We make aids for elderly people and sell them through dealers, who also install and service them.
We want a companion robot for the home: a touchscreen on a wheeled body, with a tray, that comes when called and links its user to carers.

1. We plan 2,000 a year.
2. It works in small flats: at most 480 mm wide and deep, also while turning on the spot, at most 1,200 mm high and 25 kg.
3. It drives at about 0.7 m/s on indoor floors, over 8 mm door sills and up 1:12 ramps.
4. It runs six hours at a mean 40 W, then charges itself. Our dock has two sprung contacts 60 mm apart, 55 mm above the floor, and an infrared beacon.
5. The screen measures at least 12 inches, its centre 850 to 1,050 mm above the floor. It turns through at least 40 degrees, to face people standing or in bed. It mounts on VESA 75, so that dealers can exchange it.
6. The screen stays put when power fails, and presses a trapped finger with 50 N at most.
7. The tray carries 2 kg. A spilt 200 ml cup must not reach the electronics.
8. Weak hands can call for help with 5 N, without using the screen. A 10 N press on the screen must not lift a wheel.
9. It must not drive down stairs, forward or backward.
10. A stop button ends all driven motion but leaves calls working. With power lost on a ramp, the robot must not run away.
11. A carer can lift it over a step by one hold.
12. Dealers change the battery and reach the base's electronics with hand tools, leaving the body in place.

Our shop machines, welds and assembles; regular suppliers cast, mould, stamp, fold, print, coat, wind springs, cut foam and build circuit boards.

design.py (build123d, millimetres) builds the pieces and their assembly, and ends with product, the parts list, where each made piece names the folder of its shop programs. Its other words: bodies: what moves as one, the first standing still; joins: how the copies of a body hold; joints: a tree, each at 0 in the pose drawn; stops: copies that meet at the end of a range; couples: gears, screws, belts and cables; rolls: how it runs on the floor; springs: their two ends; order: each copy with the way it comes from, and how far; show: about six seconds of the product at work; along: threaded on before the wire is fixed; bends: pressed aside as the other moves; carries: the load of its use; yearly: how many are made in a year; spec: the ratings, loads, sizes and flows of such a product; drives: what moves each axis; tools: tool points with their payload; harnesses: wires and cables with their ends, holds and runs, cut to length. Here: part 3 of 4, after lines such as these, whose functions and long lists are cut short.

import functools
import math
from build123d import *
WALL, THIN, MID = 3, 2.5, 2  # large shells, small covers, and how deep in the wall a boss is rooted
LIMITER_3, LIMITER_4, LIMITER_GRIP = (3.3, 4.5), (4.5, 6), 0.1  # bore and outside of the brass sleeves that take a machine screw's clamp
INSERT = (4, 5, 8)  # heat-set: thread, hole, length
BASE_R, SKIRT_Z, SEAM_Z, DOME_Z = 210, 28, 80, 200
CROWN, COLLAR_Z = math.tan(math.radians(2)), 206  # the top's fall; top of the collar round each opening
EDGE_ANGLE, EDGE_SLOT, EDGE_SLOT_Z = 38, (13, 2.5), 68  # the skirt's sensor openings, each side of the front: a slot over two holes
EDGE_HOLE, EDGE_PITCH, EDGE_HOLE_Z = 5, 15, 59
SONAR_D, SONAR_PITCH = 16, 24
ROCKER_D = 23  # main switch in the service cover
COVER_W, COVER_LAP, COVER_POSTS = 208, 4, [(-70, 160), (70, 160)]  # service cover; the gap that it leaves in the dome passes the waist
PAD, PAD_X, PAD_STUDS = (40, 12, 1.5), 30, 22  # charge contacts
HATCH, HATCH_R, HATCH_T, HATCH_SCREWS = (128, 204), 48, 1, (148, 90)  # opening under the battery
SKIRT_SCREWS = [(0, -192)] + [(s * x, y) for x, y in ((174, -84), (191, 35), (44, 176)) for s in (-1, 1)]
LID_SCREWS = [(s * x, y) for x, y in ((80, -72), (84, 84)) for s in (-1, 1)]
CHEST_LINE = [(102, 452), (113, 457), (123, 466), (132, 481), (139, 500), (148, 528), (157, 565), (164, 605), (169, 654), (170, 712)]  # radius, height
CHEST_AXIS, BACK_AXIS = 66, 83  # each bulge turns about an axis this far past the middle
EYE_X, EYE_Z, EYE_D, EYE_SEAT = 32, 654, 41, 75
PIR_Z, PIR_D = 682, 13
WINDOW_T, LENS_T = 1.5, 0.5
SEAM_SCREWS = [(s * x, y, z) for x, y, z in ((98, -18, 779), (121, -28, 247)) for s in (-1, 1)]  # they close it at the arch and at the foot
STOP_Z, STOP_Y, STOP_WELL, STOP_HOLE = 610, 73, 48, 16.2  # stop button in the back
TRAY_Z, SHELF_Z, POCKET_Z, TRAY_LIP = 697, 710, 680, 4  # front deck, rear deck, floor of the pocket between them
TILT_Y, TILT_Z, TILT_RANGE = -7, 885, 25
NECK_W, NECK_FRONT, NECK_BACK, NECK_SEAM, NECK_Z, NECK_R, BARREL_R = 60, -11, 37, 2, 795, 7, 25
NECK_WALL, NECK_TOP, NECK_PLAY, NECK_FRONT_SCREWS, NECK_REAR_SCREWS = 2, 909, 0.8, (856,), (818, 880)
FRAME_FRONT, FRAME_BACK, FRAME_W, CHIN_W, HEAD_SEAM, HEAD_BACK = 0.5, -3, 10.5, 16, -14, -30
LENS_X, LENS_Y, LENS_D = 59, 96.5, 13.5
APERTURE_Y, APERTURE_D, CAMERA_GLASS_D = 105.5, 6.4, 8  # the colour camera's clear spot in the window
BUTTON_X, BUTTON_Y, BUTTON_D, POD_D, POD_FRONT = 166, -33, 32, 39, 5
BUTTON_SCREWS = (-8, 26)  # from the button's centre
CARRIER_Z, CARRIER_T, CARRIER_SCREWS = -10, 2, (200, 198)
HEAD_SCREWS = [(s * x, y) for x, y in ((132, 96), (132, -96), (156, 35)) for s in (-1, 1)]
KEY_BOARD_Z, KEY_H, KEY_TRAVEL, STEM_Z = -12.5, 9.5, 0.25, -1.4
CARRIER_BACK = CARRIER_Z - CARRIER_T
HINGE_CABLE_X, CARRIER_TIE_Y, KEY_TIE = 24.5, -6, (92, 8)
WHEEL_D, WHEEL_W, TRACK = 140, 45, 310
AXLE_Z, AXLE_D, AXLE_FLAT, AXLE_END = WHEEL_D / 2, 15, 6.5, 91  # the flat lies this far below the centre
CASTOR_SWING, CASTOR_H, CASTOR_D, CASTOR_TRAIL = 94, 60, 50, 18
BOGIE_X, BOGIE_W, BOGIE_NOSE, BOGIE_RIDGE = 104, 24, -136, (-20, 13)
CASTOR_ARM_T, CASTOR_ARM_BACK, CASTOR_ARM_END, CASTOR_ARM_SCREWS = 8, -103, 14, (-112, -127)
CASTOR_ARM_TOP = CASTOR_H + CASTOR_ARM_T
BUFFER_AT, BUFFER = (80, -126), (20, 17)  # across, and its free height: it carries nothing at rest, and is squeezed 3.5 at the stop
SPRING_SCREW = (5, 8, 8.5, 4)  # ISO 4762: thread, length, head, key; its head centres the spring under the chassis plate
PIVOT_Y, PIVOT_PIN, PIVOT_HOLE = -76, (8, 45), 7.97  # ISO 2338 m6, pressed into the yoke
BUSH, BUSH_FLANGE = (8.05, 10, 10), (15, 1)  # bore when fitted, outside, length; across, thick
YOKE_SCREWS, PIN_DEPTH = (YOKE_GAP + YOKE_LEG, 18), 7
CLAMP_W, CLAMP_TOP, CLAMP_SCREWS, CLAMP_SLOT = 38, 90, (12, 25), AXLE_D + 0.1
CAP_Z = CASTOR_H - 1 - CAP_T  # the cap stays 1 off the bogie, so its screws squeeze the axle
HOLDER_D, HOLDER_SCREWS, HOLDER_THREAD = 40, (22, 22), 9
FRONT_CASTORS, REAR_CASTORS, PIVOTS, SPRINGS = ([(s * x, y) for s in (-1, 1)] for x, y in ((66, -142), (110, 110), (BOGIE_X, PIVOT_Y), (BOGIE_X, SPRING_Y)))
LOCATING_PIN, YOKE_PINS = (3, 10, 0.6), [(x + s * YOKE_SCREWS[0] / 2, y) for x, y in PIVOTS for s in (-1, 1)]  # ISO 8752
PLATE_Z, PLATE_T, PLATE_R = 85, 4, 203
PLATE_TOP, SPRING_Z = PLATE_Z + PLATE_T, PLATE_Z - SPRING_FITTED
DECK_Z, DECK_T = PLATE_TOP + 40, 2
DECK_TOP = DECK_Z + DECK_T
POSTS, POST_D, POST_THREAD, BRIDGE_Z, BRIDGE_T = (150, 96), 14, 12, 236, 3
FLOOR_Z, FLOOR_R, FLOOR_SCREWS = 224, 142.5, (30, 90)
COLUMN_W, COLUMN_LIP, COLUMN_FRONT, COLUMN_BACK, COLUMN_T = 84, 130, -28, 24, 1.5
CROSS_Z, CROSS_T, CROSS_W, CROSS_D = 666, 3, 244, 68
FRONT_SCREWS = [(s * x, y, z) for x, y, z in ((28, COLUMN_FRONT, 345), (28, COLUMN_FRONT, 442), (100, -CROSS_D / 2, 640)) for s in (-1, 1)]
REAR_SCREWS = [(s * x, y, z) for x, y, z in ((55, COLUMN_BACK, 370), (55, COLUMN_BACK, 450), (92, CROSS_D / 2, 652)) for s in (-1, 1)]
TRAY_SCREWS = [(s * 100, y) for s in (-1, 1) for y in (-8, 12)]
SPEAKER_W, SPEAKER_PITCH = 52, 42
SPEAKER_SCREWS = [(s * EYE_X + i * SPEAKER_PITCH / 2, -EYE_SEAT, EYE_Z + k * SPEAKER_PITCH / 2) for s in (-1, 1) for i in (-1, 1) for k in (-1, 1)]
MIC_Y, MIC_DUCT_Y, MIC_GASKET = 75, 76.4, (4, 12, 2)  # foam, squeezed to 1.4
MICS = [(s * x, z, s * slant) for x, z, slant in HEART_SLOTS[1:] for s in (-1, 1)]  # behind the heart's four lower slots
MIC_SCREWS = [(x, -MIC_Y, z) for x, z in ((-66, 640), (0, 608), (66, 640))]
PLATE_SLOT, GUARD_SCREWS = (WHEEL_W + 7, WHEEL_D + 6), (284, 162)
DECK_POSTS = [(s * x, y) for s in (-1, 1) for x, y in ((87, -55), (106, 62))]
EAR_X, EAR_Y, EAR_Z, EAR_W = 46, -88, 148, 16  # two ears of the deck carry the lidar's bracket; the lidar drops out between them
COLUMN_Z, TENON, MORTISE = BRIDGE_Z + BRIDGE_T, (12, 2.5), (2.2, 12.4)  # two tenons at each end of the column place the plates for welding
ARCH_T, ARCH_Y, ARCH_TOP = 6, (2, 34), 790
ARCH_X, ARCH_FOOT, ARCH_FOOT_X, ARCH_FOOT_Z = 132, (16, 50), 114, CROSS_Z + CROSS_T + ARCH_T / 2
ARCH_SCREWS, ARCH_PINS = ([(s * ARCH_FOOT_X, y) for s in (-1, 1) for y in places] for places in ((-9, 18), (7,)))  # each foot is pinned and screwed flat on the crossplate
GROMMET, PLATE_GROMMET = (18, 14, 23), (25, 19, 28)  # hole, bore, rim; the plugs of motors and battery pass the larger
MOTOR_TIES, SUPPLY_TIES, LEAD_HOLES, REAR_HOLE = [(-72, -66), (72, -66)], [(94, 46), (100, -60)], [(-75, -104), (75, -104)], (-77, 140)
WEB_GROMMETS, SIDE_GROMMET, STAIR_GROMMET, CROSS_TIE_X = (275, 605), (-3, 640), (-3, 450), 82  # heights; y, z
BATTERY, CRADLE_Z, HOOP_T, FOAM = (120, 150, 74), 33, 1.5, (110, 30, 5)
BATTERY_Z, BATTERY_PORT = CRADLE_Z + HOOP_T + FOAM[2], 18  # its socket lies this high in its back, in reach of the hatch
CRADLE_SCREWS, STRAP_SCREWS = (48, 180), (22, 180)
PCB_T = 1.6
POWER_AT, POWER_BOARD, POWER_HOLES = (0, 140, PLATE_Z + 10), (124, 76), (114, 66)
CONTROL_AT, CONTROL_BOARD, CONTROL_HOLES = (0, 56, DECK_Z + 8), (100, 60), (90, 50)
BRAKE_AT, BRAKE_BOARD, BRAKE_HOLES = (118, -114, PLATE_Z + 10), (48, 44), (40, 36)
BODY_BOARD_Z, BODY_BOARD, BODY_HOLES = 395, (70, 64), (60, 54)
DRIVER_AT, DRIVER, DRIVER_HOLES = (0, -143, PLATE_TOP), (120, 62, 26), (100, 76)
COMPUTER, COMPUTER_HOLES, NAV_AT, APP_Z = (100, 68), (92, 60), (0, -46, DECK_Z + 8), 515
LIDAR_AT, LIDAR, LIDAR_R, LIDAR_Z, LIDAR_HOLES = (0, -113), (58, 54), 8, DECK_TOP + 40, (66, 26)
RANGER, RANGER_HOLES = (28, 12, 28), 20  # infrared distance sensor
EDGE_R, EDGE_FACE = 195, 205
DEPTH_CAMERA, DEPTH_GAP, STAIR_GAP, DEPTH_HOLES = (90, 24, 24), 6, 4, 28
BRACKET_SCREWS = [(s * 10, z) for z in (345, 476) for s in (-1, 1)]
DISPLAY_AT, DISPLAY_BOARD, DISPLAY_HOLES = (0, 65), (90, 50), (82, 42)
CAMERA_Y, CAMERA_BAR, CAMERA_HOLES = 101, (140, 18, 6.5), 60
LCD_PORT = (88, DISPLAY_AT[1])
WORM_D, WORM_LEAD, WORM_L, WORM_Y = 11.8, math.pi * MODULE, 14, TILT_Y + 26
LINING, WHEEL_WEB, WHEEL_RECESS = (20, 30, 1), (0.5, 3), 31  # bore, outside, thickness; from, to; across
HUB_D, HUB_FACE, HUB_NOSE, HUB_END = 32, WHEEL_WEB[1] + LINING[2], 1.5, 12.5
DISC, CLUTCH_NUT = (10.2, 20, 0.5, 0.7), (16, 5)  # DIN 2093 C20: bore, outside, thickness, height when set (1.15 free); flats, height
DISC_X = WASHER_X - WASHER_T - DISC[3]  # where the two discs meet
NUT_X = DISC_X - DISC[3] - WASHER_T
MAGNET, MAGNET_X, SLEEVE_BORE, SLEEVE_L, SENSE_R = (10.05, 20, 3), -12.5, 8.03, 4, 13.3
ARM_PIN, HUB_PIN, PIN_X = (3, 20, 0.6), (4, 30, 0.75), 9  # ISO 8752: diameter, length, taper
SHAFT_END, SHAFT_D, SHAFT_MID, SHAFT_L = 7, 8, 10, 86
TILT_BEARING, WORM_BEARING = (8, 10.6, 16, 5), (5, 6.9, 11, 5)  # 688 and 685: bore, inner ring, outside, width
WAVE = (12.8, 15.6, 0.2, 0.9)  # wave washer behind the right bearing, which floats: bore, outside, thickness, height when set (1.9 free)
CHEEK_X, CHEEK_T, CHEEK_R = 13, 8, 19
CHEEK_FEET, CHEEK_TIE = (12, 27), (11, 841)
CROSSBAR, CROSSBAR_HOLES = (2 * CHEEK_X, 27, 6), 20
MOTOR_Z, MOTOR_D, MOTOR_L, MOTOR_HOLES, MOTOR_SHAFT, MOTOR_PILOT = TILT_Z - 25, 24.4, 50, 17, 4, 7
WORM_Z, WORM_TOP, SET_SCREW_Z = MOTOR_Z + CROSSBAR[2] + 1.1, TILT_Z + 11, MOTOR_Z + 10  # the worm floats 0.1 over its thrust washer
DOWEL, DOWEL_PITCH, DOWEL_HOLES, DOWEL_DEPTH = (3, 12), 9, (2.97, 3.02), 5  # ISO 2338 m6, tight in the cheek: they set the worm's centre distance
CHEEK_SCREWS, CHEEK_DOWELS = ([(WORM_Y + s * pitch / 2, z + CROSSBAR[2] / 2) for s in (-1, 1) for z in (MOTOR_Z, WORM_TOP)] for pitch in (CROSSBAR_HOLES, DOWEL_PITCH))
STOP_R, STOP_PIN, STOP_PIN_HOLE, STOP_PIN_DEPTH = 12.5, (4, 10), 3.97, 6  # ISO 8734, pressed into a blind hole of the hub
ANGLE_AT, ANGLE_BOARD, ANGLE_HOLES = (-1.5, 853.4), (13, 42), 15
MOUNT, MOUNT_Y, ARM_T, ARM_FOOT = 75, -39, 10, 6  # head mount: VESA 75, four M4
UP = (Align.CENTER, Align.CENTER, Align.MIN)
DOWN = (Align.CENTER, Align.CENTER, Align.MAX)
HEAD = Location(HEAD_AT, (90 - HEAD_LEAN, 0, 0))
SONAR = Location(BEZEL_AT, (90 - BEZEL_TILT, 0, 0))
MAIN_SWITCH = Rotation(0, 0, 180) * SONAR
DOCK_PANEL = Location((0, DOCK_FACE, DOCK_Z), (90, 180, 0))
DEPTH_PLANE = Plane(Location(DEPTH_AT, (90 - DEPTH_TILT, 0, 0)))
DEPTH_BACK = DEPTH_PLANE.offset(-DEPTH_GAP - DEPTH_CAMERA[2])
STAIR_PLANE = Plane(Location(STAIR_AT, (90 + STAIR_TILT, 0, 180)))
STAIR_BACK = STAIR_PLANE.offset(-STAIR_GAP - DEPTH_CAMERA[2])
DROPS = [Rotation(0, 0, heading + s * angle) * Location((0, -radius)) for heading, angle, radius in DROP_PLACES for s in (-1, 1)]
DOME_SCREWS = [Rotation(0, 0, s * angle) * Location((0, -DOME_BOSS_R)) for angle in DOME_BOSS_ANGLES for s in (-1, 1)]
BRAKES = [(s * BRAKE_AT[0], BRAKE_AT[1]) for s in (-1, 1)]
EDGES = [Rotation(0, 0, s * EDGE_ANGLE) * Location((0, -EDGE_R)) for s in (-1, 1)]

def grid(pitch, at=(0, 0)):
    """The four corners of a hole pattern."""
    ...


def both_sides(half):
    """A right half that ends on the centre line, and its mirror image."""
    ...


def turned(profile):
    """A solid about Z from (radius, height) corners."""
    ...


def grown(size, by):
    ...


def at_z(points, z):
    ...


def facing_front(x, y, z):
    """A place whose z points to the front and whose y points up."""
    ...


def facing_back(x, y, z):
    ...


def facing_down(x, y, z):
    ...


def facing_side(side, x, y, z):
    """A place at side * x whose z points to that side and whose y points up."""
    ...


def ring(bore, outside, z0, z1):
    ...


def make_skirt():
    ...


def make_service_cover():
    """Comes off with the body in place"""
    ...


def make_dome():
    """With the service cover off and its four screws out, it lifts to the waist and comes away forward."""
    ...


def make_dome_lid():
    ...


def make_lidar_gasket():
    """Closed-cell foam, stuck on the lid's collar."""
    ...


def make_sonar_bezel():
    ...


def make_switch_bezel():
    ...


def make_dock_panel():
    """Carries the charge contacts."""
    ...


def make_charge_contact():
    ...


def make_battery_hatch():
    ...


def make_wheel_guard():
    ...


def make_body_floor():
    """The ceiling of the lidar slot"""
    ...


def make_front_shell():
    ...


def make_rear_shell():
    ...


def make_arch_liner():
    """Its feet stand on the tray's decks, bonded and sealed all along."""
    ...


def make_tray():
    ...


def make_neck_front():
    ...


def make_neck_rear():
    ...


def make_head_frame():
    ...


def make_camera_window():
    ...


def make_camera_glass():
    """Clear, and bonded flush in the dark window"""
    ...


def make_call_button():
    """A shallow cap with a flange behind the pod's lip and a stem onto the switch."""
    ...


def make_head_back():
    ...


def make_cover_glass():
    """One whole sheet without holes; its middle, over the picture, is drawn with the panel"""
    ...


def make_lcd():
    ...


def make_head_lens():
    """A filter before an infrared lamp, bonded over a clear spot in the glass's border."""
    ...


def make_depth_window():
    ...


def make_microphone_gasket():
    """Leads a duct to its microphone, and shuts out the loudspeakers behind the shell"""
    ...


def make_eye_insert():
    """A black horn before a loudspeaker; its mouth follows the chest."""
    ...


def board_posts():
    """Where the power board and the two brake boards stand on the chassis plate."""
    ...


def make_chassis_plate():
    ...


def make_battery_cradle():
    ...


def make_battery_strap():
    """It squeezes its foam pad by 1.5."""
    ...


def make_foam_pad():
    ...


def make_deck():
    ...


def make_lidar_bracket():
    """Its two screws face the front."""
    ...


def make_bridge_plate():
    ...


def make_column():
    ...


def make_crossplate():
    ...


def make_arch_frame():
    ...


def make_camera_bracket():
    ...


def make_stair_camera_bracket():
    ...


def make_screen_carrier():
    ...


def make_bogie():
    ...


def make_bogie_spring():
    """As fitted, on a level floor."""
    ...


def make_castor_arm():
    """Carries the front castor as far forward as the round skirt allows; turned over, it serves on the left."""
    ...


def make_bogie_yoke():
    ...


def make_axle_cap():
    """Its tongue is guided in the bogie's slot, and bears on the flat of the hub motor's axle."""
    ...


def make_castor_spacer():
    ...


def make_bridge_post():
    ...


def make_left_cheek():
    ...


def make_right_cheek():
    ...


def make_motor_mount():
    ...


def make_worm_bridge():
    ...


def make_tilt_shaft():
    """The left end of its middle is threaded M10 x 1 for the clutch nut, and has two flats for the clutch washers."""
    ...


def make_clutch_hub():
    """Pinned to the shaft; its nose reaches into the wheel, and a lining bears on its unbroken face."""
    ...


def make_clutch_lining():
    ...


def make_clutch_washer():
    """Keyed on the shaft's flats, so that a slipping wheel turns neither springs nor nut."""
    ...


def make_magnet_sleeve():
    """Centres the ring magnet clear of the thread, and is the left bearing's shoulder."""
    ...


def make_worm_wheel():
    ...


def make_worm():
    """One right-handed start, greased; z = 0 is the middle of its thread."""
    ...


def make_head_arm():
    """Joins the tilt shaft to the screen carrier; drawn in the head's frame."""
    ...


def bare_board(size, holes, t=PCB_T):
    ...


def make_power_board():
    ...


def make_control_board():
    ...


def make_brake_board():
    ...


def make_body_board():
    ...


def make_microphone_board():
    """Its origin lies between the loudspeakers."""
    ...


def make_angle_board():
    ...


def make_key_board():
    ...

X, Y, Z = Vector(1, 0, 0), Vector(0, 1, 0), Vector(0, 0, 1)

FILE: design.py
SOCKETS = {
    "Motor driver": {"supply": ("XT60", (60, -12, 14), X, Y, (16, 8.5)), "right phases": ("MR30", (60, 5, 14), X, Y, (12, 6)), "right encoder": ("JST PH 7", (60, 21, 14), X, Y, (16, 5)),
                     "left phases": ("MR30", (-60, 5, 14), -X, Y, (12, 6)), "left encoder": ("JST PH 7", (-60, 21, 14), -X, Y, (16, 5)), "bus": ("JST XH 3", (48, 0, 26), Z, X, (10, 6)),
                     "logic": ("JST XH 4", (48, -18, 26), Z, X, (12.5, 6))},
    "Battery": {"output": ("XT60", (0, BATTERY[1] / 2, BATTERY_PORT), Y, X, (16, 8.5))},
    "Navigation computer": {"supply": ("JST VH 2", (-32, 34, 7), Y, X, (8.4, 9)), "serial": ("JST GH 3", (16, 29, 13), Z, X, (5.4, 4.6)), "net": ("JST GH 4", (-14, 29, 13), Z, X, (6.6, 4.6)),
                            "lidar": ("JST PH 4", (-14, -29, 13), Z, X, (10, 5)), "stair": ("JST GH 5", (0, 29, 13), Z, X, (8, 4.6))},
    "Interaction computer": {"supply": ("JST VH 2", (-50, 10, 7), -X, Y, (8.4, 9)), "net": ("JST GH 4", (-45, -14, 13), Z, Y, (6.6, 4.6)), "depth": ("JST GH 5", (-45, -2, 13), Z, Y, (8, 4.6)),
                             "head": ("USB-C", (50, -16, 7), X, Y, (9, 3.4)), "speakers": ("JST PH 4", (45, 9, 13), Z, Y, (10, 5)), "microphones": ("JST GH 6", (45, -3, 13), Z, Y, (9, 4.6)),
                             "left aerial": ("U.FL", (42, -21, 13), Z, Y, (2, 2)), "right aerial": ("U.FL", (42, 21, 13), Z, Y, (2, 2))},
    "Display board": {"video": ("USB-C", (HINGE_CABLE_X, -25, 4), -Y, X, (9, 3.4)), "supply": ("JST PH 2", (-HINGE_CABLE_X, -25, 4.4), -Y, X, (6, 4.8)), "panel": ("FFC 30", (-45, 0, 3), -X, Y, (16, 1)),
                      "left key": ("JST SH 2", (34, -25, 4), -Y, X, (3.4, 3)), "right key": ("JST SH 2", (-34, -25, 4), -Y, X, (3.4, 3)), "camera": ("JST SH 4", (24, 25, 4), Y, X, (5.4, 3)),
                      "touch": ("FFC 8", (45, 0, 3), X, Y, (5, 1))},
    "LCD panel": {"panel": ("FFC 30", (LCD_PORT[0] - 4, LCD_PORT[1], CARRIER_Z - 9), -X, Y, (16, 1))},
    "Camera bar": {"usb": ("JST SH 4", (-6, -2, -5), -X, Y, (5.4, 3))},
    "Lidar": {"serial": ("JST PH 4", (-14, LIDAR[1] / 2, 8), Y, X, (10, 5))},
    "Depth camera": {"usb": ("JST GH 5", (DEPTH_CAMERA[0] / 2, 0, 8), X, Z, (8, 4.6))},
    "Range sensor": {"plug": ("JST PH 3", (0, 0, 4), Z, X, (8, 4.8))},
    "Sonar": {"plug": ("JST PH 4", (0, 10, -13), Y, X, (10, 4.8))},
    "Dock receiver": {"plug": ("JST PH 3", (0, 0, -20), -Z, X, (8, 4.8))},
}


def with_sockets(body, unit):
    with BuildPart() as case:
        add(body)
        for _, mouth, out, row, size in SOCKETS[unit].values():
            with Locations(Plane(mouth, x_dir=row, z_dir=out)):
                Box(*size, 4, align=DOWN, mode=Mode.SUBTRACT)
    return case.part


def make_hub_stator():
    """Axle and wound stator of a hub motor; z runs outward from the wheel's middle."""
    end = AXLE_END - TRACK / 2
    with BuildPart() as stator:
        add(turned([(0, end), (AXLE_D / 2, end), (AXLE_D / 2, -10), (50, -10), (50, 10), (AXLE_D / 2, 10), (AXLE_D / 2, 18), (0, 18)]))
        with Locations((0, -AXLE_FLAT - 2, end)):
            Box(AXLE_D, 4, BOGIE_X + BOGIE_W / 2 - AXLE_END, align=UP, mode=Mode.SUBTRACT)
    return stator.part


def make_hub_rotor():
    r, w = AXLE_D / 2 + 0.05, WHEEL_W / 2
    return turned([(r, -w), (20, -w), (24, 3 - w), (52, 3 - w), (54, -w), (57, -w), (57, w), (54, w), (52, w - 3), (24, w - 3), (20, w), (0, w),
                   (0, 18.1), (r, 18.1), (r, 10.1), (16, 10.1), (16, 15), (50.5, 15), (50.5, -15), (16, -15), (16, -10.1), (r, -10.1)])


def make_tyre():
    with BuildPart() as tyre:
        add(ring(114, WHEEL_D, -WHEEL_W / 2, WHEEL_W / 2))
        fillet(tyre.edges().filter_by(GeomType.CIRCLE).group_by(SortBy.RADIUS)[-1], 8)
    return tyre.part


def make_castor_head():
    return turned([(0, 15), (3, 15), (4, 14), (4, 0), (16, 0), (18, -2), (18, -4), (6, -4), (6, -6.4), (8.5, -6.4), (8.5, -8.4), (0, -8.4)])


def make_castor_fork():
    axle = CASTOR_D / 2 - CASTOR_H
    with BuildPart() as fork:
        add(ring(12.2, 36, -6.2, -4.2))
        with BuildSketch(Plane.XZ.offset(11), Plane.XZ.offset(-13)):
            Polygon((-12, -4.2), (-12, -6.2), (CASTOR_TRAIL - 6, axle - 4), (CASTOR_TRAIL + 7, axle + 2), (12, -4.2), align=None)
            with Locations((CASTOR_TRAIL, axle)):
                Circle(7.8)
        extrude(amount=2)
        with Locations(facing_front(CASTOR_TRAIL, 0, axle)):
            Cylinder(3, 30)
    return fork.part


def make_castor_wheel():
    half = [(3.1, 10.8), (7, 10.8), (7, 4.5), (18.5, 4.5), (18.5, 9), (CASTOR_D / 2 - 3, 9), (CASTOR_D / 2, 6)]
    return turned(half + [(r, -z) for r, z in reversed(half)])


def make_battery():
    with BuildPart() as pack:
        Box(*BATTERY, align=UP)
        fillet(pack.edges(), 5)
    return with_sockets(pack.part, "Battery")


def make_motor_driver():
    with BuildPart() as driver:
        Box(*DRIVER, align=UP)
        Box(DRIVER[0], DRIVER_HOLES[1] + 10, 3, align=UP)
        with Locations(*grid(DRIVER_HOLES)):
            Hole(4.5 / 2)
        with Locations((0, 0, DRIVER[2])):
            with GridLocations(8, 0, 10, 1):  # fins
                Box(5, DRIVER[1], 6, align=DOWN, mode=Mode.SUBTRACT)
    return with_sockets(driver.part, "Motor driver")

def computer(unit, strips, strip):
    """A single-board computer: board, heat sink and rows of sockets."""
    with BuildPart() as module:
        add(bare_board(COMPUTER, grid(COMPUTER_HOLES)))
        Box(50, 40, 16, align=UP)
        with Locations((0, 0, 6)):
            with GridLocations(0, 5.5, 1, 7):
                Box(50, 3.5, 10, align=UP, mode=Mode.SUBTRACT)
        with Locations(*strips):
            Box(*strip, 13, align=UP)
    return with_sockets(module.part, unit)


def make_navigation_computer():
    return computer("Navigation computer", [(0, -29), (0, 29)], (78, 10))


def make_interaction_computer():
    return computer("Interaction computer", [(-45, 0), (45, 0)], (10, 48))


def make_display_board():
    with BuildPart() as module:
        add(bare_board(DISPLAY_BOARD, grid(DISPLAY_HOLES)))
        Box(DISPLAY_BOARD[0], 26, 7.5, align=UP)
        Box(73, DISPLAY_BOARD[1], 7.5, align=UP)
    return with_sockets(module.part, "Display board")


def make_camera_bar():
    with BuildPart() as bar:
        Box(*CAMERA_BAR, align=UP)
        with Locations((0, -2)):
            Box(12, 8, 7.5, align=DOWN)
        with Locations((0, APERTURE_Y - CAMERA_Y, CAMERA_BAR[2]), *[(s * LENS_X, LENS_Y - CAMERA_Y, CAMERA_BAR[2]) for s in (-1, 1)]):
            Cylinder(4, 1, align=UP)  # the camera, and a lamp each side
        with GridLocations(CAMERA_HOLES, 0, 2, 1):
            Hole(3 / 2)
    return with_sockets(bar.part, "Camera bar")


def make_lidar():
    """Its scan plane lies in the middle of the slot, 212 above the floor."""
    with BuildPart() as lidar:
        with BuildSketch():
            RectangleRounded(*LIDAR, LIDAR_R)
        extrude(amount=FLOOR_Z - 2 - LIDAR_Z)
        fillet(lidar.edges().group_by(Axis.Z)[-1], 2)
        with BuildSketch():
            RectangleRounded(*grown(LIDAR_HOLES, 4), 4)
            with Locations(*grid(LIDAR_HOLES)):
                Circle(3.4 / 2, mode=Mode.SUBTRACT)
        extrude(amount=3)
    return with_sockets(lidar.part, "Lidar")


def make_depth_camera():
    with BuildPart() as camera:
        with BuildSketch():
            SlotOverall(*DEPTH_CAMERA[:2])
        extrude(amount=DEPTH_CAMERA[2])
        with Locations(*[(x, 2, DEPTH_CAMERA[2]) for x in (-21, -9, 3, 21)]):  # projector and cameras
            Cylinder(4.5, 3, mode=Mode.SUBTRACT)
        with GridLocations(DEPTH_HOLES, 0, 2, 1):
            Cylinder(3 / 2, 6, align=UP, mode=Mode.SUBTRACT)
    return with_sockets(camera.part, "Depth camera")


def sensor_case(high):
    with BuildPart() as case:
        Box(*RANGER[:2], high, align=DOWN)
        Box(9.6, 6, 4, align=UP)
        with GridLocations(RANGER_HOLES, 0, 2, 1):
            Cylinder(3 / 2, 7, align=DOWN, mode=Mode.SUBTRACT)
    return with_sockets(case.part, "Range sensor")


def make_range_sensor():
    """Looks down at the floor."""
    with BuildPart() as sensor:
        add(sensor_case(RANGER[2]))
        with Locations((-6, 0, -RANGER[2]), (6, 0, -RANGER[2])):
            Cylinder(2.5, 2, mode=Mode.SUBTRACT)  # lenses
    return sensor.part


def make_edge_sensor():
    """Throws a fan of light through the skirt's slot, and watches it through the two holes."""
    face, low = EDGE_R - EDGE_FACE, EDGE_HOLE_Z - 4 - PLATE_Z
    with BuildPart() as sensor:
        add(sensor_case(20))
        with Locations((0, face, low)):
            Box(22, 9, 17, align=(Align.CENTER, Align.MIN, Align.MIN))
        with BuildSketch(Plane(facing_front(0, face, -PLATE_Z))):  # lenses
            with Locations((0, EDGE_SLOT_Z)):
                SlotOverall(*grown(EDGE_SLOT, -0.5))
            with Locations((-EDGE_PITCH / 2, EDGE_HOLE_Z), (EDGE_PITCH / 2, EDGE_HOLE_Z)):
                Circle(EDGE_HOLE / 2 - 0.5)
        extrude(amount=-0.5, mode=Mode.SUBTRACT)
    return sensor.part


def make_sonar():
    with BuildPart() as sonar:
        with GridLocations(SONAR_PITCH, 0, 2, 1):
            add(turned([(0, -10), (SONAR_D / 2, -10), (SONAR_D / 2, 1), (SONAR_D / 2 - 1.5, 1), (SONAR_D / 2 - 2, -0.5), (3, -0.5), (2, 0.3), (0, 0.3)]))
        with Locations((0, 0, -13)):
            Box(44, 20, 6.4)
    return with_sockets(sonar.part, "Sonar")


def make_dock_receiver():
    with BuildPart() as receiver:
        Box(16, 16, 20, align=DOWN)
    return with_sockets(receiver.part, "Dock receiver")


def make_presence_sensor():
    with BuildPart() as sensor:
        Cylinder(PIR_D / 2, 16, align=DOWN)
        fillet(sensor.edges().sort_by(Axis.Z)[-1], 2.5)
    return sensor.part


def make_aerial():
    with BuildPart() as aerial:
        Box(14, 44, 1, align=UP)
    return aerial.part


def make_loudspeaker():
    with BuildPart() as speaker:
        with BuildSketch():
            RectangleRounded(SPEAKER_W, SPEAKER_W, 5)
            Circle(22, mode=Mode.SUBTRACT)
            with GridLocations(SPEAKER_PITCH, SPEAKER_PITCH, 2, 2):
                Circle(3.4 / 2, mode=Mode.SUBTRACT)
        extrude(amount=-1.5)
        add(turned([(0, -6), (4, -6.7), (8, -9), (19, -2), (20.5, -0.8), (22, -1), (23.5, -1), (17, -18), (20, -18), (20, -31), (0, -31)]))  # dust cap, cone, basket, magnet
        with Locations((0, -21, -15)):
            Box(10, 8, 1.5)  # solder tags
    return speaker.part


def make_main_switch():
    with BuildPart() as switch:
        add(turned([(0, 5), (9, 4), (9.6, 2.2), (12, 2.2), (13, 1), (13, 0), (ROCKER_D / 2 - 0.15, 0), (ROCKER_D / 2 - 0.15, -17), (0, -17)]))
        with BuildSketch(Plane.XZ):  # snap arms
            Polygon(*both_sides([(ROCKER_D / 2 - 1, -15), (ROCKER_D / 2 + 0.5, -2.6), (ROCKER_D / 2 + 0.5, -2)]), align=None)
        extrude(amount=1.5, both=True)
        with Locations((-3.5, 0, -17), (3.5, 0, -17)):
            Box(0.8, 6.3, 8, align=DOWN)
    return switch.part


def make_stop_body():
    with BuildPart() as body:
        add(turned([(0, 1), (5.1, 1), (5.1, 9), (7, 9), (7, 5), (10, 5), (10, 0), (8, 0), (8, -10), (7, -10), (7, -28), (0, -28)]))
        with Locations((-4, 0, -28), (4, 0, -28)):
            Box(0.5, 2.8, 6, align=DOWN)
    return body.part


def make_stop_head():
    return turned([(0, 5), (5, 5), (5, 13), (15, 13), (15, 22), (12, 25.5), (6, 27), (0, 27)])


def make_key_switch():
    with BuildPart() as switch:
        Box(6, 6, 3.5, align=UP)
        add(turned([(0, 2 - KEY_TRAVEL), (2.4, 2 - KEY_TRAVEL), (2.4, 3), (1.8, 3), (1.8, 3.5), (0, 3.5)]), mode=Mode.SUBTRACT)
    return switch.part


def make_key_plunger():
    return turned([(0, 2), (2.3, 2), (2.3, 3), (1.75, 3), (1.75, KEY_H), (0, KEY_H)])


def make_tilt_motor():
    with BuildPart() as motor:
        add(turned([(0, -MOTOR_L), (MOTOR_D / 2 - 1, -MOTOR_L), (MOTOR_D / 2, 1 - MOTOR_L), (MOTOR_D / 2, 0), (3.5, 0), (3.5, 2.5), (2.03, 2.5), (2.03, -8), (0, -8)]))
        with GridLocations(MOTOR_HOLES, 0, 2, 1):
            Cylinder(3 / 2, 5, align=DOWN, mode=Mode.SUBTRACT)
    return motor.part


def make_motor_shaft():
    with BuildPart() as shaft:
        with Locations((0, 0, -8)):
            Cylinder(MOTOR_SHAFT / 2, 21, align=UP)
        with Locations((0, MOTOR_SHAFT / 2, 5)):
            Box(MOTOR_SHAFT, 1, 8, align=UP, mode=Mode.SUBTRACT)
    return shaft.part


# ================================================================ Standard parts
def make_screw(d, length, head, high, point=False):
    """A button head with a hexagon socket (ISO 7380) or, with a point, a thread-forming pan head with a cross recess."""
    tip = [(0.1 * d, -length), (d / 2, 0.8 * d - length)] if point else [(0.38 * d, -length), (d / 2, 0.12 * d - length)]
    with BuildPart() as screw:
        add(turned([(0, -length), *tip, (d / 2, 0), (head / 2, 0), (head / 2, (0.55 if point else 0.15) * high), (0.42 * head, (0.85 if point else 0.55) * high), (0.28 * head, high), (0, high)]))
        with BuildSketch(Plane.XY.offset(high)):
            if point:
                Rectangle(0.9 * d, 0.22 * d)
                Rectangle(0.22 * d, 0.9 * d)
            else:
                RegularPolygon(0.32 * d, 6, major_radius=False)
        extrude(amount=-0.55 * high, mode=Mode.SUBTRACT)
    return screw.part


def make_cap_screw(d, length, head, key):
    """ISO 4762."""
    bevel = d / 10
    with BuildPart() as screw:
        add(turned([(0, -length), (d / 2 - bevel, -length), (d / 2, bevel - length), (d / 2, 0), (head / 2, 0), (head / 2, d - bevel), (head / 2 - bevel, d), (0, d)]))
        with BuildSketch(Plane.XY.offset(d)):
            RegularPolygon(key / 2, 6, major_radius=False)
        extrude(amount=-0.55 * d, mode=Mode.SUBTRACT)
    return screw.part


def make_hexagon(d, flats, length):
    """A nut or a pillar, tapped right through."""
    with BuildPart() as hexagon:
        with BuildSketch():
            RegularPolygon(flats / 2, 6, major_radius=False)
            Circle(d / 2, mode=Mode.SUBTRACT)
        extrude(amount=length)
    return hexagon.part


def make_clinch_nut(d, shank, outside, high=2):
    return turned([(d / 2, -0.9), (shank / 2, -0.9), (shank / 2, 0), (outside / 2, 0), (outside / 2, high), (d / 2, high)])


def make_pin(d, z0, z1):
    bevel = d / 10
    return turned([(0, z0), (d / 2 - bevel, z0), (d / 2, z0 + bevel), (d / 2, z1 - bevel), (d / 2 - bevel, z1), (0, z1)])


def make_spring_pin(d, length, taper):
    """ISO 8752, as it sits in its hole."""
    wall, slot = 0.2 * d, 0.12 * d
    with BuildPart() as pin:
        Cylinder(d / 2, length, align=DOWN)
        chamfer(pin.edges().filter_by(GeomType.CIRCLE), taper, wall / 2)
        Hole(d / 2 - wall)
        Box(slot, d, length, align=(Align.CENTER, Align.MAX, Align.MAX), mode=Mode.SUBTRACT)
    return pin.part


def make_disc_spring():
    """As set by the clutch nut."""
    bore, outside, t, high = DISC
    return turned([(outside / 2, 0), (outside / 2, t), (bore / 2, high), (bore / 2, high - t)])


def make_wave_washer():
    """Three waves, as set between the bearing and the floor of its seat."""
    bore, outside, t, high = WAVE
    turns = [math.radians(angle) for angle in range(0, 360, 10)]
    rims = [Edge.make_spline([(d / 2 * math.cos(a), d / 2 * math.sin(a), (high - t) * (1 + math.cos(3 * a)) / 2) for a in turns], periodic=True) for d in (bore, outside)]
    with BuildPart() as washer:
        extrude(Face.make_surface_from_curves(*rims), amount=t, dir=(0, 0, 1))
    return washer.part


def make_buffer():
    """At its free height; it stiffens as its tip flattens."""
    r, high = BUFFER[0] / 2, BUFFER[1]
    with BuildPart() as buffer:
        with BuildSketch(Plane.XZ):
            with BuildLine():
                Bezier((0, high), (r / 2, high), (r, 2))
                Polyline((r, 2), (r, 0), (3, 0), (3, -CASTOR_ARM_T), (0, -CASTOR_ARM_T), (0, high))
            make_face()
        revolve(axis=Axis.Z)
    return buffer.part


def make_bush():
    bore, outside, flange, end = BUSH[0] / 2, BUSH[1] / 2, BUSH_FLANGE[0] / 2, BUSH_FLANGE[1] - BUSH[2]
    return turned([(bore, end), (outside - 0.4, end), (outside, end + 0.8), (outside, 0), (flange, 0), (flange, BUSH_FLANGE[1]), (bore, BUSH_FLANGE[1])])


def make_grommet(size, sheet):
    hole, bore, rim = (d / 2 for d in size)
    return turned([(bore, -2), (rim - 1, -2), (rim, 0), (hole, 0), (hole, sheet), (rim, sheet), (rim - 1, sheet + 2), (bore, sheet + 2)])


# ================================================================ Places
SIDES = (-1, 1)  # copy 1 lies at -x, copy 2 at +x
under = lambda points, z: [facing_down(p[0], p[1], z) for p in points]
on = lambda place, places: [place * p for p in places]

WHEELS = [facing_side(s, TRACK / 2, 0, AXLE_Z) for s in SIDES]
SWIVELS = [Location((x, y, CASTOR_H), 90) for x, y in FRONT_CASTORS + REAR_CASTORS]
RANGERS = [Location((0, 0, PLATE_Z)) * p for p in DROPS + EDGES]
STUDS = [(s * PAD_X + k * PAD_STUDS / 2, 0) for s in SIDES for k in SIDES]
RING_SEAT = -THIN - 2.4  # a ring terminal lies between two nuts
EYES = [facing_front(s * EYE_X, -EYE_SEAT, EYE_Z) for s in SIDES]
SPEAKERS = [eye * Location((0, 0, -2)) for eye in EYES]
STOP = facing_back(0, STOP_Y, STOP_Z)
KEYS = [HEAD * Location((s * BUTTON_X, BUTTON_Y), 90 - 90 * s) for s in SIDES]
on_shaft = lambda x, way=1: facing_side(way, way * x, TILT_Y, TILT_Z)
SHAFT = on_shaft(0)
BODY_BOARD_AT, MIC_BOARD_AT = facing_back(0, COLUMN_FRONT + 8, BODY_BOARD_Z), facing_back(0, -MIC_Y, EYE_Z)
ANGLE_BOARD_AT = facing_side(1, 0.5 - CHEEK_X, *ANGLE_AT)
PIR = facing_front(0, CHEST_AXIS - CHEST_LINE[-1][0] - 1.5, PIR_Z)
AERIALS = [facing_down(s * 70, -52, TRAY_Z - TRAY_LIP + 0.5) * Rotation(0, 0, 90) for s in SIDES]  # under the tray, clear of the steel
UNITS = {
    "Battery": Location((0, 0, BATTERY_Z)),
    "Motor driver": Location(DRIVER_AT),
    "Navigation computer": Location(NAV_AT),
    "Interaction computer": facing_back(0, COLUMN_FRONT + 8, APP_Z) * Rotation(0, 0, 90),
    "Display board": HEAD * Location((*DISPLAY_AT, CARRIER_Z - 6), (0, 180, 0)),
    "LCD panel": HEAD,
    "Camera bar": HEAD * Location((0, CAMERA_Y, CARRIER_Z)),
    "Lidar": Location((*LIDAR_AT, LIDAR_Z)),
    "Depth camera": DEPTH_BACK.location,
    "Sonar": SONAR,
    "Dock receiver": DOCK_PANEL * Location((0, 0, -THIN)),
}

# Every fastener by its job; z points out of a screw's head, and away from the sheet on a clinch part.
# A machine screw through a moulding bears on a brass limiter, and goes in dry: M3 at 0.6 N m, M4 at 1.2 N m. So do those in the dome's inserts, boards and sensors.
# Threadlocker cracks ABS and polycarbonate. It is kept to the all-metal joints of bogies, castors, frame and tilt drive, and has cured before a moulding is fitted.
FASTENERS = {
    "Screw M3x6": {
        "plate boards": at_z(board_posts(), POWER_AT[2] + PCB_T),
        "deck boards": at_z(grid(CONTROL_HOLES, CONTROL_AT) + grid(COMPUTER_HOLES, NAV_AT), CONTROL_AT[2] + PCB_T),
        "column boards": on(BODY_BOARD_AT, at_z(grid(BODY_HOLES), PCB_T)) + on(UNITS["Interaction computer"], at_z(grid(COMPUTER_HOLES), PCB_T)),
        "depth camera": on(DEPTH_BACK.location, under([(s * DEPTH_HOLES / 2, 0) for s in SIDES], -COLUMN_T)),
        "stair camera": on(STAIR_BACK.location, under([(s * DEPTH_HOLES / 2, 0) for s in SIDES], -COLUMN_T)),
        "angle board": on(ANGLE_BOARD_AT, at_z([(0, s * ANGLE_HOLES / 2) for s in SIDES], PCB_T)),
        "neck covers": [face(s * (CHEEK_X + CHEEK_T / 2), y, z) for face, y, heights in ((facing_front, NECK_FRONT, NECK_FRONT_SCREWS), (facing_back, NECK_BACK, NECK_REAR_SCREWS)) for z in heights for s in SIDES],
        "carrier boards": on(UNITS["Display board"], at_z(grid(DISPLAY_HOLES), PCB_T)) + on(HEAD, under([(s * CAMERA_HOLES / 2, CAMERA_Y) for s in SIDES], CARRIER_BACK)),
    },
    "Screw M3x8": {"lidar": at_z(grid(LIDAR_HOLES, LIDAR_AT), LIDAR_Z + 3)},
    "Screw M3x10": {
        "range sensors": [p * Location((s * RANGER_HOLES / 2, 0, PLATE_T)) for p in RANGERS for s in SIDES],
        "tilt motor": at_z([(s * MOTOR_HOLES / 2, WORM_Y) for s in SIDES], MOTOR_Z + CROSSBAR[2]),
    },
    "Screw M3x14": {name: [facing_side(s, CHEEK_X + CHEEK_T, y, z) for y, z in CHEEK_SCREWS] for s, name in zip(SIDES, ("left cheek", "right cheek"))},
    "Screw M4x8": {
        "skirt": under(SKIRT_SCREWS, PLATE_Z - WALL),
        "guards": at_z(grid(GUARD_SCREWS), PLATE_TOP + WALL),
        "cradle": under(grid(CRADLE_SCREWS), PLATE_Z - HOOP_T),
        "strap": at_z(grid(STRAP_SCREWS), PLATE_TOP + HOOP_T),
        "driver": at_z(grid(DRIVER_HOLES, DRIVER_AT), PLATE_TOP + 3),
        "deck": at_z(DECK_POSTS, DECK_TOP),
        "lidar bracket": [facing_front(s * EAR_X, EAR_Y - DECK_T, EAR_Z) for s in SIDES],
        "lid": at_z(LID_SCREWS, DECK_TOP + WALL),
        "service cover": at_z(COVER_POSTS, DECK_Z + WALL),
        "camera brackets": [facing_front(x, COLUMN_FRONT - COLUMN_T, z) for x, z in BRACKET_SCREWS],
        "rear shell": [facing_back(x, y + WALL, z) for x, y, z in REAR_SCREWS[:4]],
    },
    "Screw M4x10": {
        "rear shell": [facing_back(x, y + WALL, z) for x, y, z in REAR_SCREWS[4:]],
        "dome": [place * facing_down(0, 0, PLATE_Z) for place in DOME_SCREWS],
        "deck pillars": under(DECK_POSTS + COVER_POSTS, PLATE_Z),
        "spacers": at_z([p for at in REAR_CASTORS for p in grid(HOLDER_SCREWS, at)], PLATE_TOP),
        "yokes": at_z([p for at in PIVOTS for p in grid(YOKE_SCREWS, at)], PLATE_TOP),
        "head": on(HEAD, under(grid((MOUNT, MOUNT), (0, MOUNT_Y)), CARRIER_BACK - ARM_FOOT)),
    },
    "Screw M4x16": {
        "neck": under([(s * (CHEEK_X + CHEEK_T / 2), y) for s in SIDES for y in CHEEK_FEET], ARCH_TOP - ARCH_T),
    },
    "Screw M5x12": {"arch": under(ARCH_SCREWS, CROSS_Z)},
    "Screw M5x25": {f"{hand} axle": under(grid(CLAMP_SCREWS, (s * BOGIE_X, 0)), CAP_Z) for s, hand in zip(SIDES, ("left", "right"))},
    "Screw M6x12": {"posts": under(grid(POSTS), PLATE_Z), "bridge": at_z(grid(POSTS), COLUMN_Z)},
    "Screw M6x20": {f"{hand} castor arm": under([(s * BOGIE_X, y) for y in CASTOR_ARM_SCREWS], CASTOR_H) for s, hand in zip(SIDES, ("left", "right"))},
    "Screw 2.9x8": {
        "hatch": under(grid(HATCH_SCREWS), SKIRT_Z - HATCH_T),
        "microphones": [facing_back(x, y + PCB_T, z) for x, y, z in MIC_SCREWS],
        "key boards": [key * facing_down(BUTTON_SCREWS[0], s * BUTTON_SCREWS[1], KEY_BOARD_Z) for key in KEYS for s in SIDES],
        "carrier": on(HEAD, under(grid(CARRIER_SCREWS), CARRIER_BACK)),
    },
    "Screw 2.9x9.5": {
        "tray": under(TRAY_SCREWS, CROSS_Z),
        "body floor": at_z(grid(FLOOR_SCREWS), COLUMN_Z),
        "speakers": [facing_back(x, y + 3.5, z) for x, y, z in SPEAKER_SCREWS],
        "seam": [facing_back(x, y + THIN, z) for x, y, z in SEAM_SCREWS],
        "head back": on(HEAD, under(HEAD_SCREWS, HEAD_SEAM - THIN)),
    },
    "Screw 4.2x13": {"front shell": [facing_back(x, y + (COLUMN_T if y == COLUMN_FRONT else CROSS_T), z) for x, y, z in FRONT_SCREWS]},
    "Clinch nut M3": {"Lidar bracket-1": under(grid(LIDAR_HOLES, LIDAR_AT), LIDAR_Z - DECK_T)},
    "Clinch nut M4": {
        "Deck-1": under(LID_SCREWS, DECK_Z) + [facing_back(s * EAR_X, EAR_Y + DECK_T, EAR_Z) for s in SIDES],
        "Column-1": [facing_back(x, COLUMN_FRONT + COLUMN_T, z) for x, z in BRACKET_SCREWS] + [facing_front(x, y - COLUMN_T, z) for x, y, z in REAR_SCREWS[:4]],
        "Crossplate-1": [facing_front(x, y - CROSS_T, z) for x, y, z in REAR_SCREWS[4:]],
        "Screen carrier-1": on(HEAD, at_z(grid((MOUNT, MOUNT), (0, MOUNT_Y)), CARRIER_Z)),
    },
    "Clinch nut M5": {"Arch frame-1": at_z(ARCH_SCREWS, ARCH_FOOT_Z + ARCH_T / 2)},
    "Standoff M3x10": {"Chassis plate-1": at_z(board_posts(), PLATE_Z)},
    "Standoff M3x8": {
        "Deck-1": at_z(grid(CONTROL_HOLES, CONTROL_AT) + grid(COMPUTER_HOLES, NAV_AT), DECK_Z),
        "Column-1": [facing_back(x, COLUMN_FRONT, z) for x, z in grid(BODY_HOLES, (0, BODY_BOARD_Z)) + grid(COMPUTER_HOLES[::-1], (0, APP_Z))],
    },
    "Standoff M3x6": {"Screen carrier-1": on(HEAD, under(grid(DISPLAY_HOLES, DISPLAY_AT), CARRIER_Z))},
}
CLINCHED = [piece for piece in FASTENERS if not piece.startswith("Screw")]
screws_of = lambda job: [place for jobs in FASTENERS.values() for place in jobs.get(job, [])]
SLEEVES = {  # pressed or heat-set into the mouldings, each from the side of its screw
    "Limiter M4": {"Skirt-1": screws_of("skirt"), "Wheel guard-1": screws_of("guards")[:2], "Wheel guard-2": screws_of("guards")[2:], "Dome lid-1": screws_of("lid"),
                   "Service cover-1": screws_of("service cover"), "Rear shell-1": screws_of("rear shell")},
    "Limiter M3": {"Neck front-1": screws_of("neck covers")[:2], "Neck rear-1": screws_of("neck covers")[2:]},
    "Insert M4": {"Dome-1": [place * facing_down(0, 0, PLATE_TOP) for place in DOME_SCREWS]},
}
BUTTON_HEADS, PAN_HEADS = {3: (5.7, 1.65), 4: (7.6, 2.2), 5: (9.5, 2.75), 6: (10.5, 3.3)}, {2.9: (5.5, 2.4), 4.2: (8, 3.5)}


def copies(shape, places):
    return [place * shape for place in places]


def fasteners(piece, shape=None):
    if shape is None:
        d, length = (float(size) for size in piece.split()[1].lstrip("M").split("x"))
        shape = make_screw(d, length, *(BUTTON_HEADS | PAN_HEADS)[d], point=d in PAN_HEADS)
    return copies(shape, [place for places in (FASTENERS | SLEEVES)[piece].values() for place in places])


if __name__ == "__main__":
    tilt_seats = [facing_side(s, CHEEK_X, TILT_Y, TILT_Z) for s in SIDES]
    foam_places = [Location((x, 0, z), 90) for x, z in ((-16, CRADLE_Z + HOOP_T), (16, CRADLE_Z + HOOP_T), (0, BATTERY_Z + BATTERY[2]))] + [HEAD * Location((x, 0, CARRIER_Z), 90) for x in (-64, 64)]
    grommet_places = [facing_back(0, COLUMN_FRONT, z) for z in WEB_GROMMETS] + [facing_side(s, COLUMN_W / 2 - COLUMN_T, *at) for s, at in ((-1, SIDE_GROMMET), (1, SIDE_GROMMET), (-1, STAIR_GROMMET))]
    assembly = Compound(children=[
        Location() * make_chassis_plate(),  # Chassis plate-1
        *copies(make_bogie_yoke(), at_z(PIVOTS, 0)),  # Bogie yoke
        *copies(make_spring_pin(*LOCATING_PIN), at_z(YOKE_PINS, PLATE_TOP) + under(ARCH_PINS, CROSS_Z - 1)),  # Locating pin
        *copies(make_pin(PIVOT_PIN[0], 0, PIVOT_PIN[1]), [facing_side(1, x - PIVOT_PIN[1] / 2, y, AXLE_Z) for x, y in PIVOTS]),  # Bogie pin
        *copies(make_bogie(), at_z([(s * BOGIE_X, 0) for s in SIDES], 0)),  # Bogie
        *copies(make_bush(), [Location((x, y)) * facing_side(s, BOGIE_W / 2, 0, AXLE_Z) for x, y in PIVOTS for s in SIDES]),  # Bogie bush
        *copies(make_axle_cap(), at_z([(s * BOGIE_X, 0) for s in SIDES], CAP_Z)),  # Axle cap
        *copies(make_castor_arm(), [Location((0, 0, CASTOR_ARM_TOP), (0, 180, 0)), Location((0, 0, CASTOR_H))]),  # Castor arm
        *copies(make_buffer(), at_z([(s * BUFFER_AT[0], BUFFER_AT[1]) for s in SIDES], CASTOR_ARM_TOP)),  # Bogie buffer
        *copies(make_bogie_spring(), at_z(SPRINGS, SPRING_Z)),  # Bogie spring
        *copies(make_cap_screw(*SPRING_SCREW), under(SPRINGS, PLATE_Z)),  # Centring screw
        *copies(make_hub_stator(), WHEELS),  # Hub stator
        *copies(make_hub_rotor(), WHEELS),  # Hub rotor
        *copies(make_tyre(), WHEELS),  # Tyre
        *copies(make_wheel_guard(), [Location((s * TRACK / 2, 0, PLATE_TOP), 90 - 90 * s) for s in SIDES]),  # Wheel guard
        *copies(make_castor_spacer(), at_z(REAR_CASTORS, CASTOR_H)),  # Castor spacer
        *copies(make_castor_head(), SWIVELS),  # Castor head
        *copies(make_castor_fork(), SWIVELS),  # Castor fork
        *copies(make_castor_wheel(), [p * facing_front(CASTOR_TRAIL, 0, CASTOR_D / 2 - CASTOR_H) for p in SWIVELS]),  # Castor wheel
        UNITS["Battery"] * make_battery(),  # Battery-1
        Location() * make_battery_cradle(),  # Battery cradle-1
        Location() * make_battery_strap(),  # Battery strap-1
        *copies(make_foam_pad(), foam_places),  # Foam pad
        UNITS["Motor driver"] * make_motor_driver(),  # Motor driver-1
        Location(POWER_AT) * make_power_board(),  # Power board-1
        *copies(make_brake_board(), at_z(BRAKES, BRAKE_AT[2])),  # Brake board
        *copies(make_range_sensor(), RANGERS[:len(DROPS)]),  # Range sensor
        *copies(make_edge_sensor(), RANGERS[len(DROPS):]),  # Edge sensor
        *copies(make_grommet(PLATE_GROMMET, PLATE_T), at_z([*LEAD_HOLES, REAR_HOLE], PLATE_Z)),  # Plate grommet
        *copies(make_hexagon(4, 7, DECK_Z - PLATE_TOP), at_z(DECK_POSTS + COVER_POSTS, PLATE_TOP)),  # Deck pillar
        *copies(make_bridge_post(), at_z(grid(POSTS), PLATE_TOP)),  # Bridge post
        Location() * make_deck(),  # Deck-1
        Location(CONTROL_AT) * make_control_board(),  # Control board-1
        UNITS["Navigation computer"] * make_navigation_computer(),  # Navigation computer-1
        Location() * make_lidar_bracket(),  # Lidar bracket-1
        UNITS["Lidar"] * make_lidar(),  # Lidar-1
        Location() * make_skirt(),  # Skirt-1
        Location((0, 0, SKIRT_Z - HATCH_T)) * make_battery_hatch(),  # Battery hatch-1
        DOCK_PANEL * make_dock_panel(),  # Dock panel-1
        *copies(make_charge_contact(), on(DOCK_PANEL, at_z([(s * PAD_X, 0) for s in SIDES], 0))),  # Charge contact
        *copies(make_pin(3, 0, 10), on(DOCK_PANEL, under(STUDS, PAD[2]))),  # Contact stud
        *copies(make_hexagon(3, 5.5, 2.4), on(DOCK_PANEL, under(STUDS, -THIN) + under(STUDS[1:3], RING_SEAT - 0.8))),  # Contact nut
        UNITS["Dock receiver"] * make_dock_receiver(),  # Dock receiver-1
        Location() * make_dome_lid(),  # Dome lid-1
        Location((*LIDAR_AT, COLLAR_Z)) * make_lidar_gasket(),  # Lidar gasket-1
        Location() * make_dome(),  # Dome-1
        SONAR * make_sonar_bezel(),  # Sonar bezel-1
        SONAR * make_sonar(),  # Sonar-1
        Location() * make_service_cover(),  # Service cover-1
        MAIN_SWITCH * make_switch_bezel(),  # Switch bezel-1
        MAIN_SWITCH * make_main_switch(),  # Main switch-1
        Location() * make_body_floor(),  # Body floor-1

        Location() * make_bridge_plate(),  # Bridge plate-1
        Location() * make_column(),  # Column-1
        *copies(make_grommet(GROMMET, COLUMN_T), grommet_places),  # Column grommet
        BODY_BOARD_AT * make_body_board(),  # Body board-1
        UNITS["Interaction computer"] * make_interaction_computer(),  # Interaction computer-1
        Location() * make_camera_bracket(),  # Camera bracket-1
        Location() * make_stair_camera_bracket(),  # Stair camera bracket-1
        *copies(make_depth_camera(), [DEPTH_BACK.location, STAIR_BACK.location]),  # Depth camera
        Location() * make_crossplate(),  # Crossplate-1
        Location() * make_arch_frame(),  # Arch frame-1
        Location() * make_front_shell(),  # Front shell-1
        *copies(make_depth_window(), [DEPTH_PLANE.location, STAIR_PLANE.location]),  # Depth window
        *copies(make_microphone_gasket(), [facing_back(x, -MIC_DUCT_Y, z) for x, z, _ in MICS]),  # Microphone gasket
        MIC_BOARD_AT * make_microphone_board(),  # Microphone board-1
        *copies(make_eye_insert(), [eye * Rotation(0, 0, 90 - 90 * s) for s, eye in zip(SIDES, EYES)]),  # Eye insert
        *copies(make_loudspeaker(), SPEAKERS),  # Loudspeaker
        PIR * make_presence_sensor(),  # Presence sensor-1
        Rotation(0, 0, 180) * make_rear_shell(),  # Rear shell-1
        STOP * make_stop_body(),  # Emergency stop body-1
        STOP * make_stop_head(),  # Emergency stop head-1
        STOP * ring(16, 20, -WALL - 4, -WALL),  # Emergency stop nut-1
        Location() * make_tray(),  # Tray-1
        Location() * make_arch_liner(),  # Arch liner-1
        *copies(make_aerial(), AERIALS),  # Aerial
        Location() * make_left_cheek(),  # Left cheek-1
        Location() * make_right_cheek(),  # Right cheek-1
        *copies(ring(*TILT_BEARING[:2], 0, TILT_BEARING[3]), tilt_seats),  # Tilt bearing inner
        *copies(ring(TILT_BEARING[1] + 0.4, TILT_BEARING[2], 0, TILT_BEARING[3]), tilt_seats),  # Tilt bearing outer
        on_shaft(CHEEK_X + TILT_BEARING[3]) * make_wave_washer(),  # Wave washer-1
        SHAFT * make_tilt_shaft(),  # Tilt shaft-1
        SHAFT * make_clutch_hub(),  # Clutch hub-1
        Location((PIN_X, TILT_Y, TILT_Z + HUB_PIN[1] / 2)) * make_spring_pin(*HUB_PIN),  # Hub pin-1
        facing_side(1, HUB_END - STOP_PIN_DEPTH + 0.5, TILT_Y + STOP_R, TILT_Z) * make_pin(STOP_PIN[0], 0, STOP_PIN[1]),  # Stop pin-1
        SHAFT * make_worm_wheel(),  # Worm wheel-1
        *copies(make_clutch_lining(), [on_shaft(WHEEL_WEB[0], -1), on_shaft(WHEEL_WEB[1])]),  # Clutch lining
        *copies(make_clutch_washer(), [on_shaft(DISC_X - s * DISC[3], -s) for s in SIDES]),  # Clutch washer
        *copies(make_disc_spring(), [on_shaft(DISC_X - s * DISC[3], s) for s in SIDES]),  # Clutch spring
        on_shaft(NUT_X, -1) * make_hexagon(SHAFT_MID, *CLUTCH_NUT),  # Clutch nut-1
        on_shaft(-CHEEK_X) * make_magnet_sleeve(),  # Magnet sleeve-1
        on_shaft(MAGNET_X) * ring(*MAGNET[:2], 0, MAGNET[2]),  # Angle magnet-1
        ANGLE_BOARD_AT * make_angle_board(),  # Angle board-1
        *copies(ring(3.2, 7, 0, 0.5), on(ANGLE_BOARD_AT, under([(0, s * ANGLE_HOLES / 2) for s in SIDES], 0))),  # Board washer
        Location((0, WORM_Y, MOTOR_Z)) * make_motor_mount(),  # Motor mount-1
        Location((0, WORM_Y, MOTOR_Z)) * make_tilt_motor(),  # Tilt motor-1
        Location((0, WORM_Y, MOTOR_Z)) * make_motor_shaft(),  # Tilt motor shaft-1
        Location((0, WORM_Y, MOTOR_Z + CROSSBAR[2])) * ring(4.3, 9, 0, 1),  # Thrust washer-1
        Location((0, WORM_Y, TILT_Z)) * make_worm(),  # Worm-1
        facing_back(0, WORM_Y + MOTOR_SHAFT / 2 + 3.5, SET_SCREW_Z) * make_pin(3, -4, 0),  # Set screw-1
        Location((0, WORM_Y, WORM_TOP)) * make_worm_bridge(),  # Worm bridge-1
        Location((0, WORM_Y, WORM_TOP)) * ring(*WORM_BEARING[:2], 0, WORM_BEARING[3]),  # Worm bearing inner-1
        Location((0, WORM_Y, WORM_TOP)) * ring(WORM_BEARING[1] + 0.4, WORM_BEARING[2], 0, WORM_BEARING[3]),  # Worm bearing outer-1
        *copies(make_pin(DOWEL[0], 0, DOWEL[1]), [facing_side(s, CHEEK_X + CHEEK_T - DOWEL[1], y, z) for s in SIDES for y, z in CHEEK_DOWELS]),  # Dowel
        Location() * make_neck_front(),  # Neck front-1
        Location() * make_neck_rear(),  # Neck rear-1
        *copies(make_head_arm(), on(HEAD, at_z([(s * MOUNT / 2, 0) for s in SIDES], 0))),  # Head arm
        *copies(make_spring_pin(*ARM_PIN), [facing_back(s * MOUNT / 2, TILT_Y + 9, TILT_Z) for s in SIDES]),  # Arm pin
        HEAD * make_screen_carrier(),  # Screen carrier-1
        UNITS["Display board"] * make_display_board(),  # Display board-1
        UNITS["Camera bar"] * make_camera_bar(),  # Camera bar-1
        HEAD * make_head_frame(),  # Head frame-1
        HEAD * make_cover_glass(),  # Touch glass-1
        HEAD * make_lcd(),  # LCD panel-1
        HEAD * make_camera_window(),  # Camera window-1
        HEAD * Location((0, APERTURE_Y, FRAME_FRONT - LENS_T)) * make_camera_glass(),  # Camera glass-1
        *copies(make_head_lens(), on(HEAD, at_z([(s * LENS_X, LENS_Y) for s in SIDES], 0))),  # Head lens
        *copies(make_call_button(), KEYS),  # Call button
        *copies(make_key_board(), [key * Location((0, 0, KEY_BOARD_Z)) for key in KEYS]),  # Key board
        *copies(make_key_switch(), [key * Location((0, 0, KEY_BOARD_Z + PCB_T)) for key in KEYS]),  # Key switch
        *copies(make_key_plunger(), [key * Location((0, 0, KEY_BOARD_Z + PCB_T)) for key in KEYS]),  # Key plunger
        HEAD * make_head_back(),  # Head back-1
        *fasteners("Screw M3x6"),  # Screw M3x6
        *fasteners("Screw M3x8"),  # Screw M3x8
        *fasteners("Screw M3x10"),  # Screw M3x10
        *fasteners("Screw M3x14"),  # Screw M3x14
        *fasteners("Screw M4x8"),  # Screw M4x8
        *fasteners("Screw M4x10"),  # Screw M4x10
        *fasteners("Screw M4x16"),  # Screw M4x16
        *fasteners("Screw M5x12"),  # Screw M5x12
        *fasteners("Screw M5x25"),  # Screw M5x25
        *fasteners("Screw M6x12"),  # Screw M6x12
        *fasteners("Screw M6x20"),  # Screw M6x20
        *fasteners("Screw 2.9x8"),  # Screw 2.9x8
        *fasteners("Screw 2.9x9.5"),  # Screw 2.9x9.5
        *fasteners("Screw 4.2x13"),  # Screw 4.2x13
        *fasteners("Limiter M4", ring(*LIMITER_4, -WALL, 0)),  # Limiter M4
        *fasteners("Limiter M3", ring(*LIMITER_3, -NECK_WALL, 0)),  # Limiter M3
        *fasteners("Insert M4", ring(*INSERT[:2], -INSERT[2], 0)),  # Insert M4
        *fasteners("Clinch nut M3", make_clinch_nut(3, 4.2, 6.3, 1.5)),  # Clinch nut M3
        *fasteners("Clinch nut M4", make_clinch_nut(4, 5.4, 7.9)),  # Clinch nut M4
        *fasteners("Clinch nut M5", make_clinch_nut(5, 6.4, 8.7)),  # Clinch nut M5
        *fasteners("Standoff M3x10", ring(3, 4.2, 0, 10)),  # Standoff M3x10
        *fasteners("Standoff M3x8", ring(3, 4.2, 0, 8)),  # Standoff M3x8
        *fasteners("Standoff M3x6", ring(3, 4.2, 0, 6)),  # Standoff M3x6
    ])


# ================================================================ Pieces
WHITE, TAN, ORANGE, BLACK, POWDER = "#f1f0ee plastic", "#e6ba86 plastic", "#e2714f plastic", "black plastic", "dark grey paint"
SHELL, STEEL, ALUMINIUM, FREE_CUTTING = "PC-ABS V0", "mild steel S235", "aluminium 6061-T6", "free-cutting steel 11SMnPb30"
MADE = [
    (SHELL, WHITE, ["Dome", "Dome lid", "Service cover", "Sonar bezel", "Switch bezel", "Body floor", "Front shell", "Rear shell", "Neck front", "Neck rear", "Head back"]),
    (SHELL, TAN, ["Skirt", "Tray", "Arch liner", "Head frame"]),
    ("ABS", ORANGE, ["Call button"]),
    ("ABS", BLACK, ["Wheel guard"]),
    ("PC", BLACK, ["Eye insert", "Camera window", "Dock panel"]),
    ("acrylic", BLACK, ["Depth window", "Head lens"]),  # tinted, clear to infrared
    ("acrylic", "clear", ["Camera glass"]),
    (STEEL, POWDER, ["Chassis plate", "Deck", "Lidar bracket", "Bridge plate", "Column", "Crossplate", "Arch frame", "Camera bracket", "Stair camera bracket", "Battery cradle", "Battery strap", "Battery hatch"]),
    (STEEL, "zinc steel", ["Castor arm"]),
    ("spring steel", "steel", ["Bogie spring"]),
    ("aluminium 5052-H32", "aluminium", ["Screen carrier"]),
    (ALUMINIUM, "aluminium", ["Bogie", "Bogie yoke", "Axle cap", "Castor spacer", "Left cheek", "Right cheek", "Motor mount", "Worm bridge", "Head arm"]),
    (FREE_CUTTING, "zinc steel", ["Bridge post"]),
    ("steel C45", "steel", ["Tilt shaft", "Worm", "Clutch hub"]),
    ("phosphor bronze", "bronze", ["Worm wheel"]),
    ("phenolic laminate", "brown plastic", ["Clutch lining"]),
    ("stainless spring steel 301", "steel", ["Clutch washer"]),
    ("brass C360", "brass", ["Magnet sleeve"]),
    ("brass C260", "nickel", ["Charge contact"]),
    ("foam", "black foam", ["Foam pad", "Microphone gasket"]),
    ("foam", "white foam", ["Lidar gasket"]),
    ("FR4", "green", ["Power board", "Brake board", "Control board", "Body board", "Microphone board", "Angle board", "Key board"]),
]
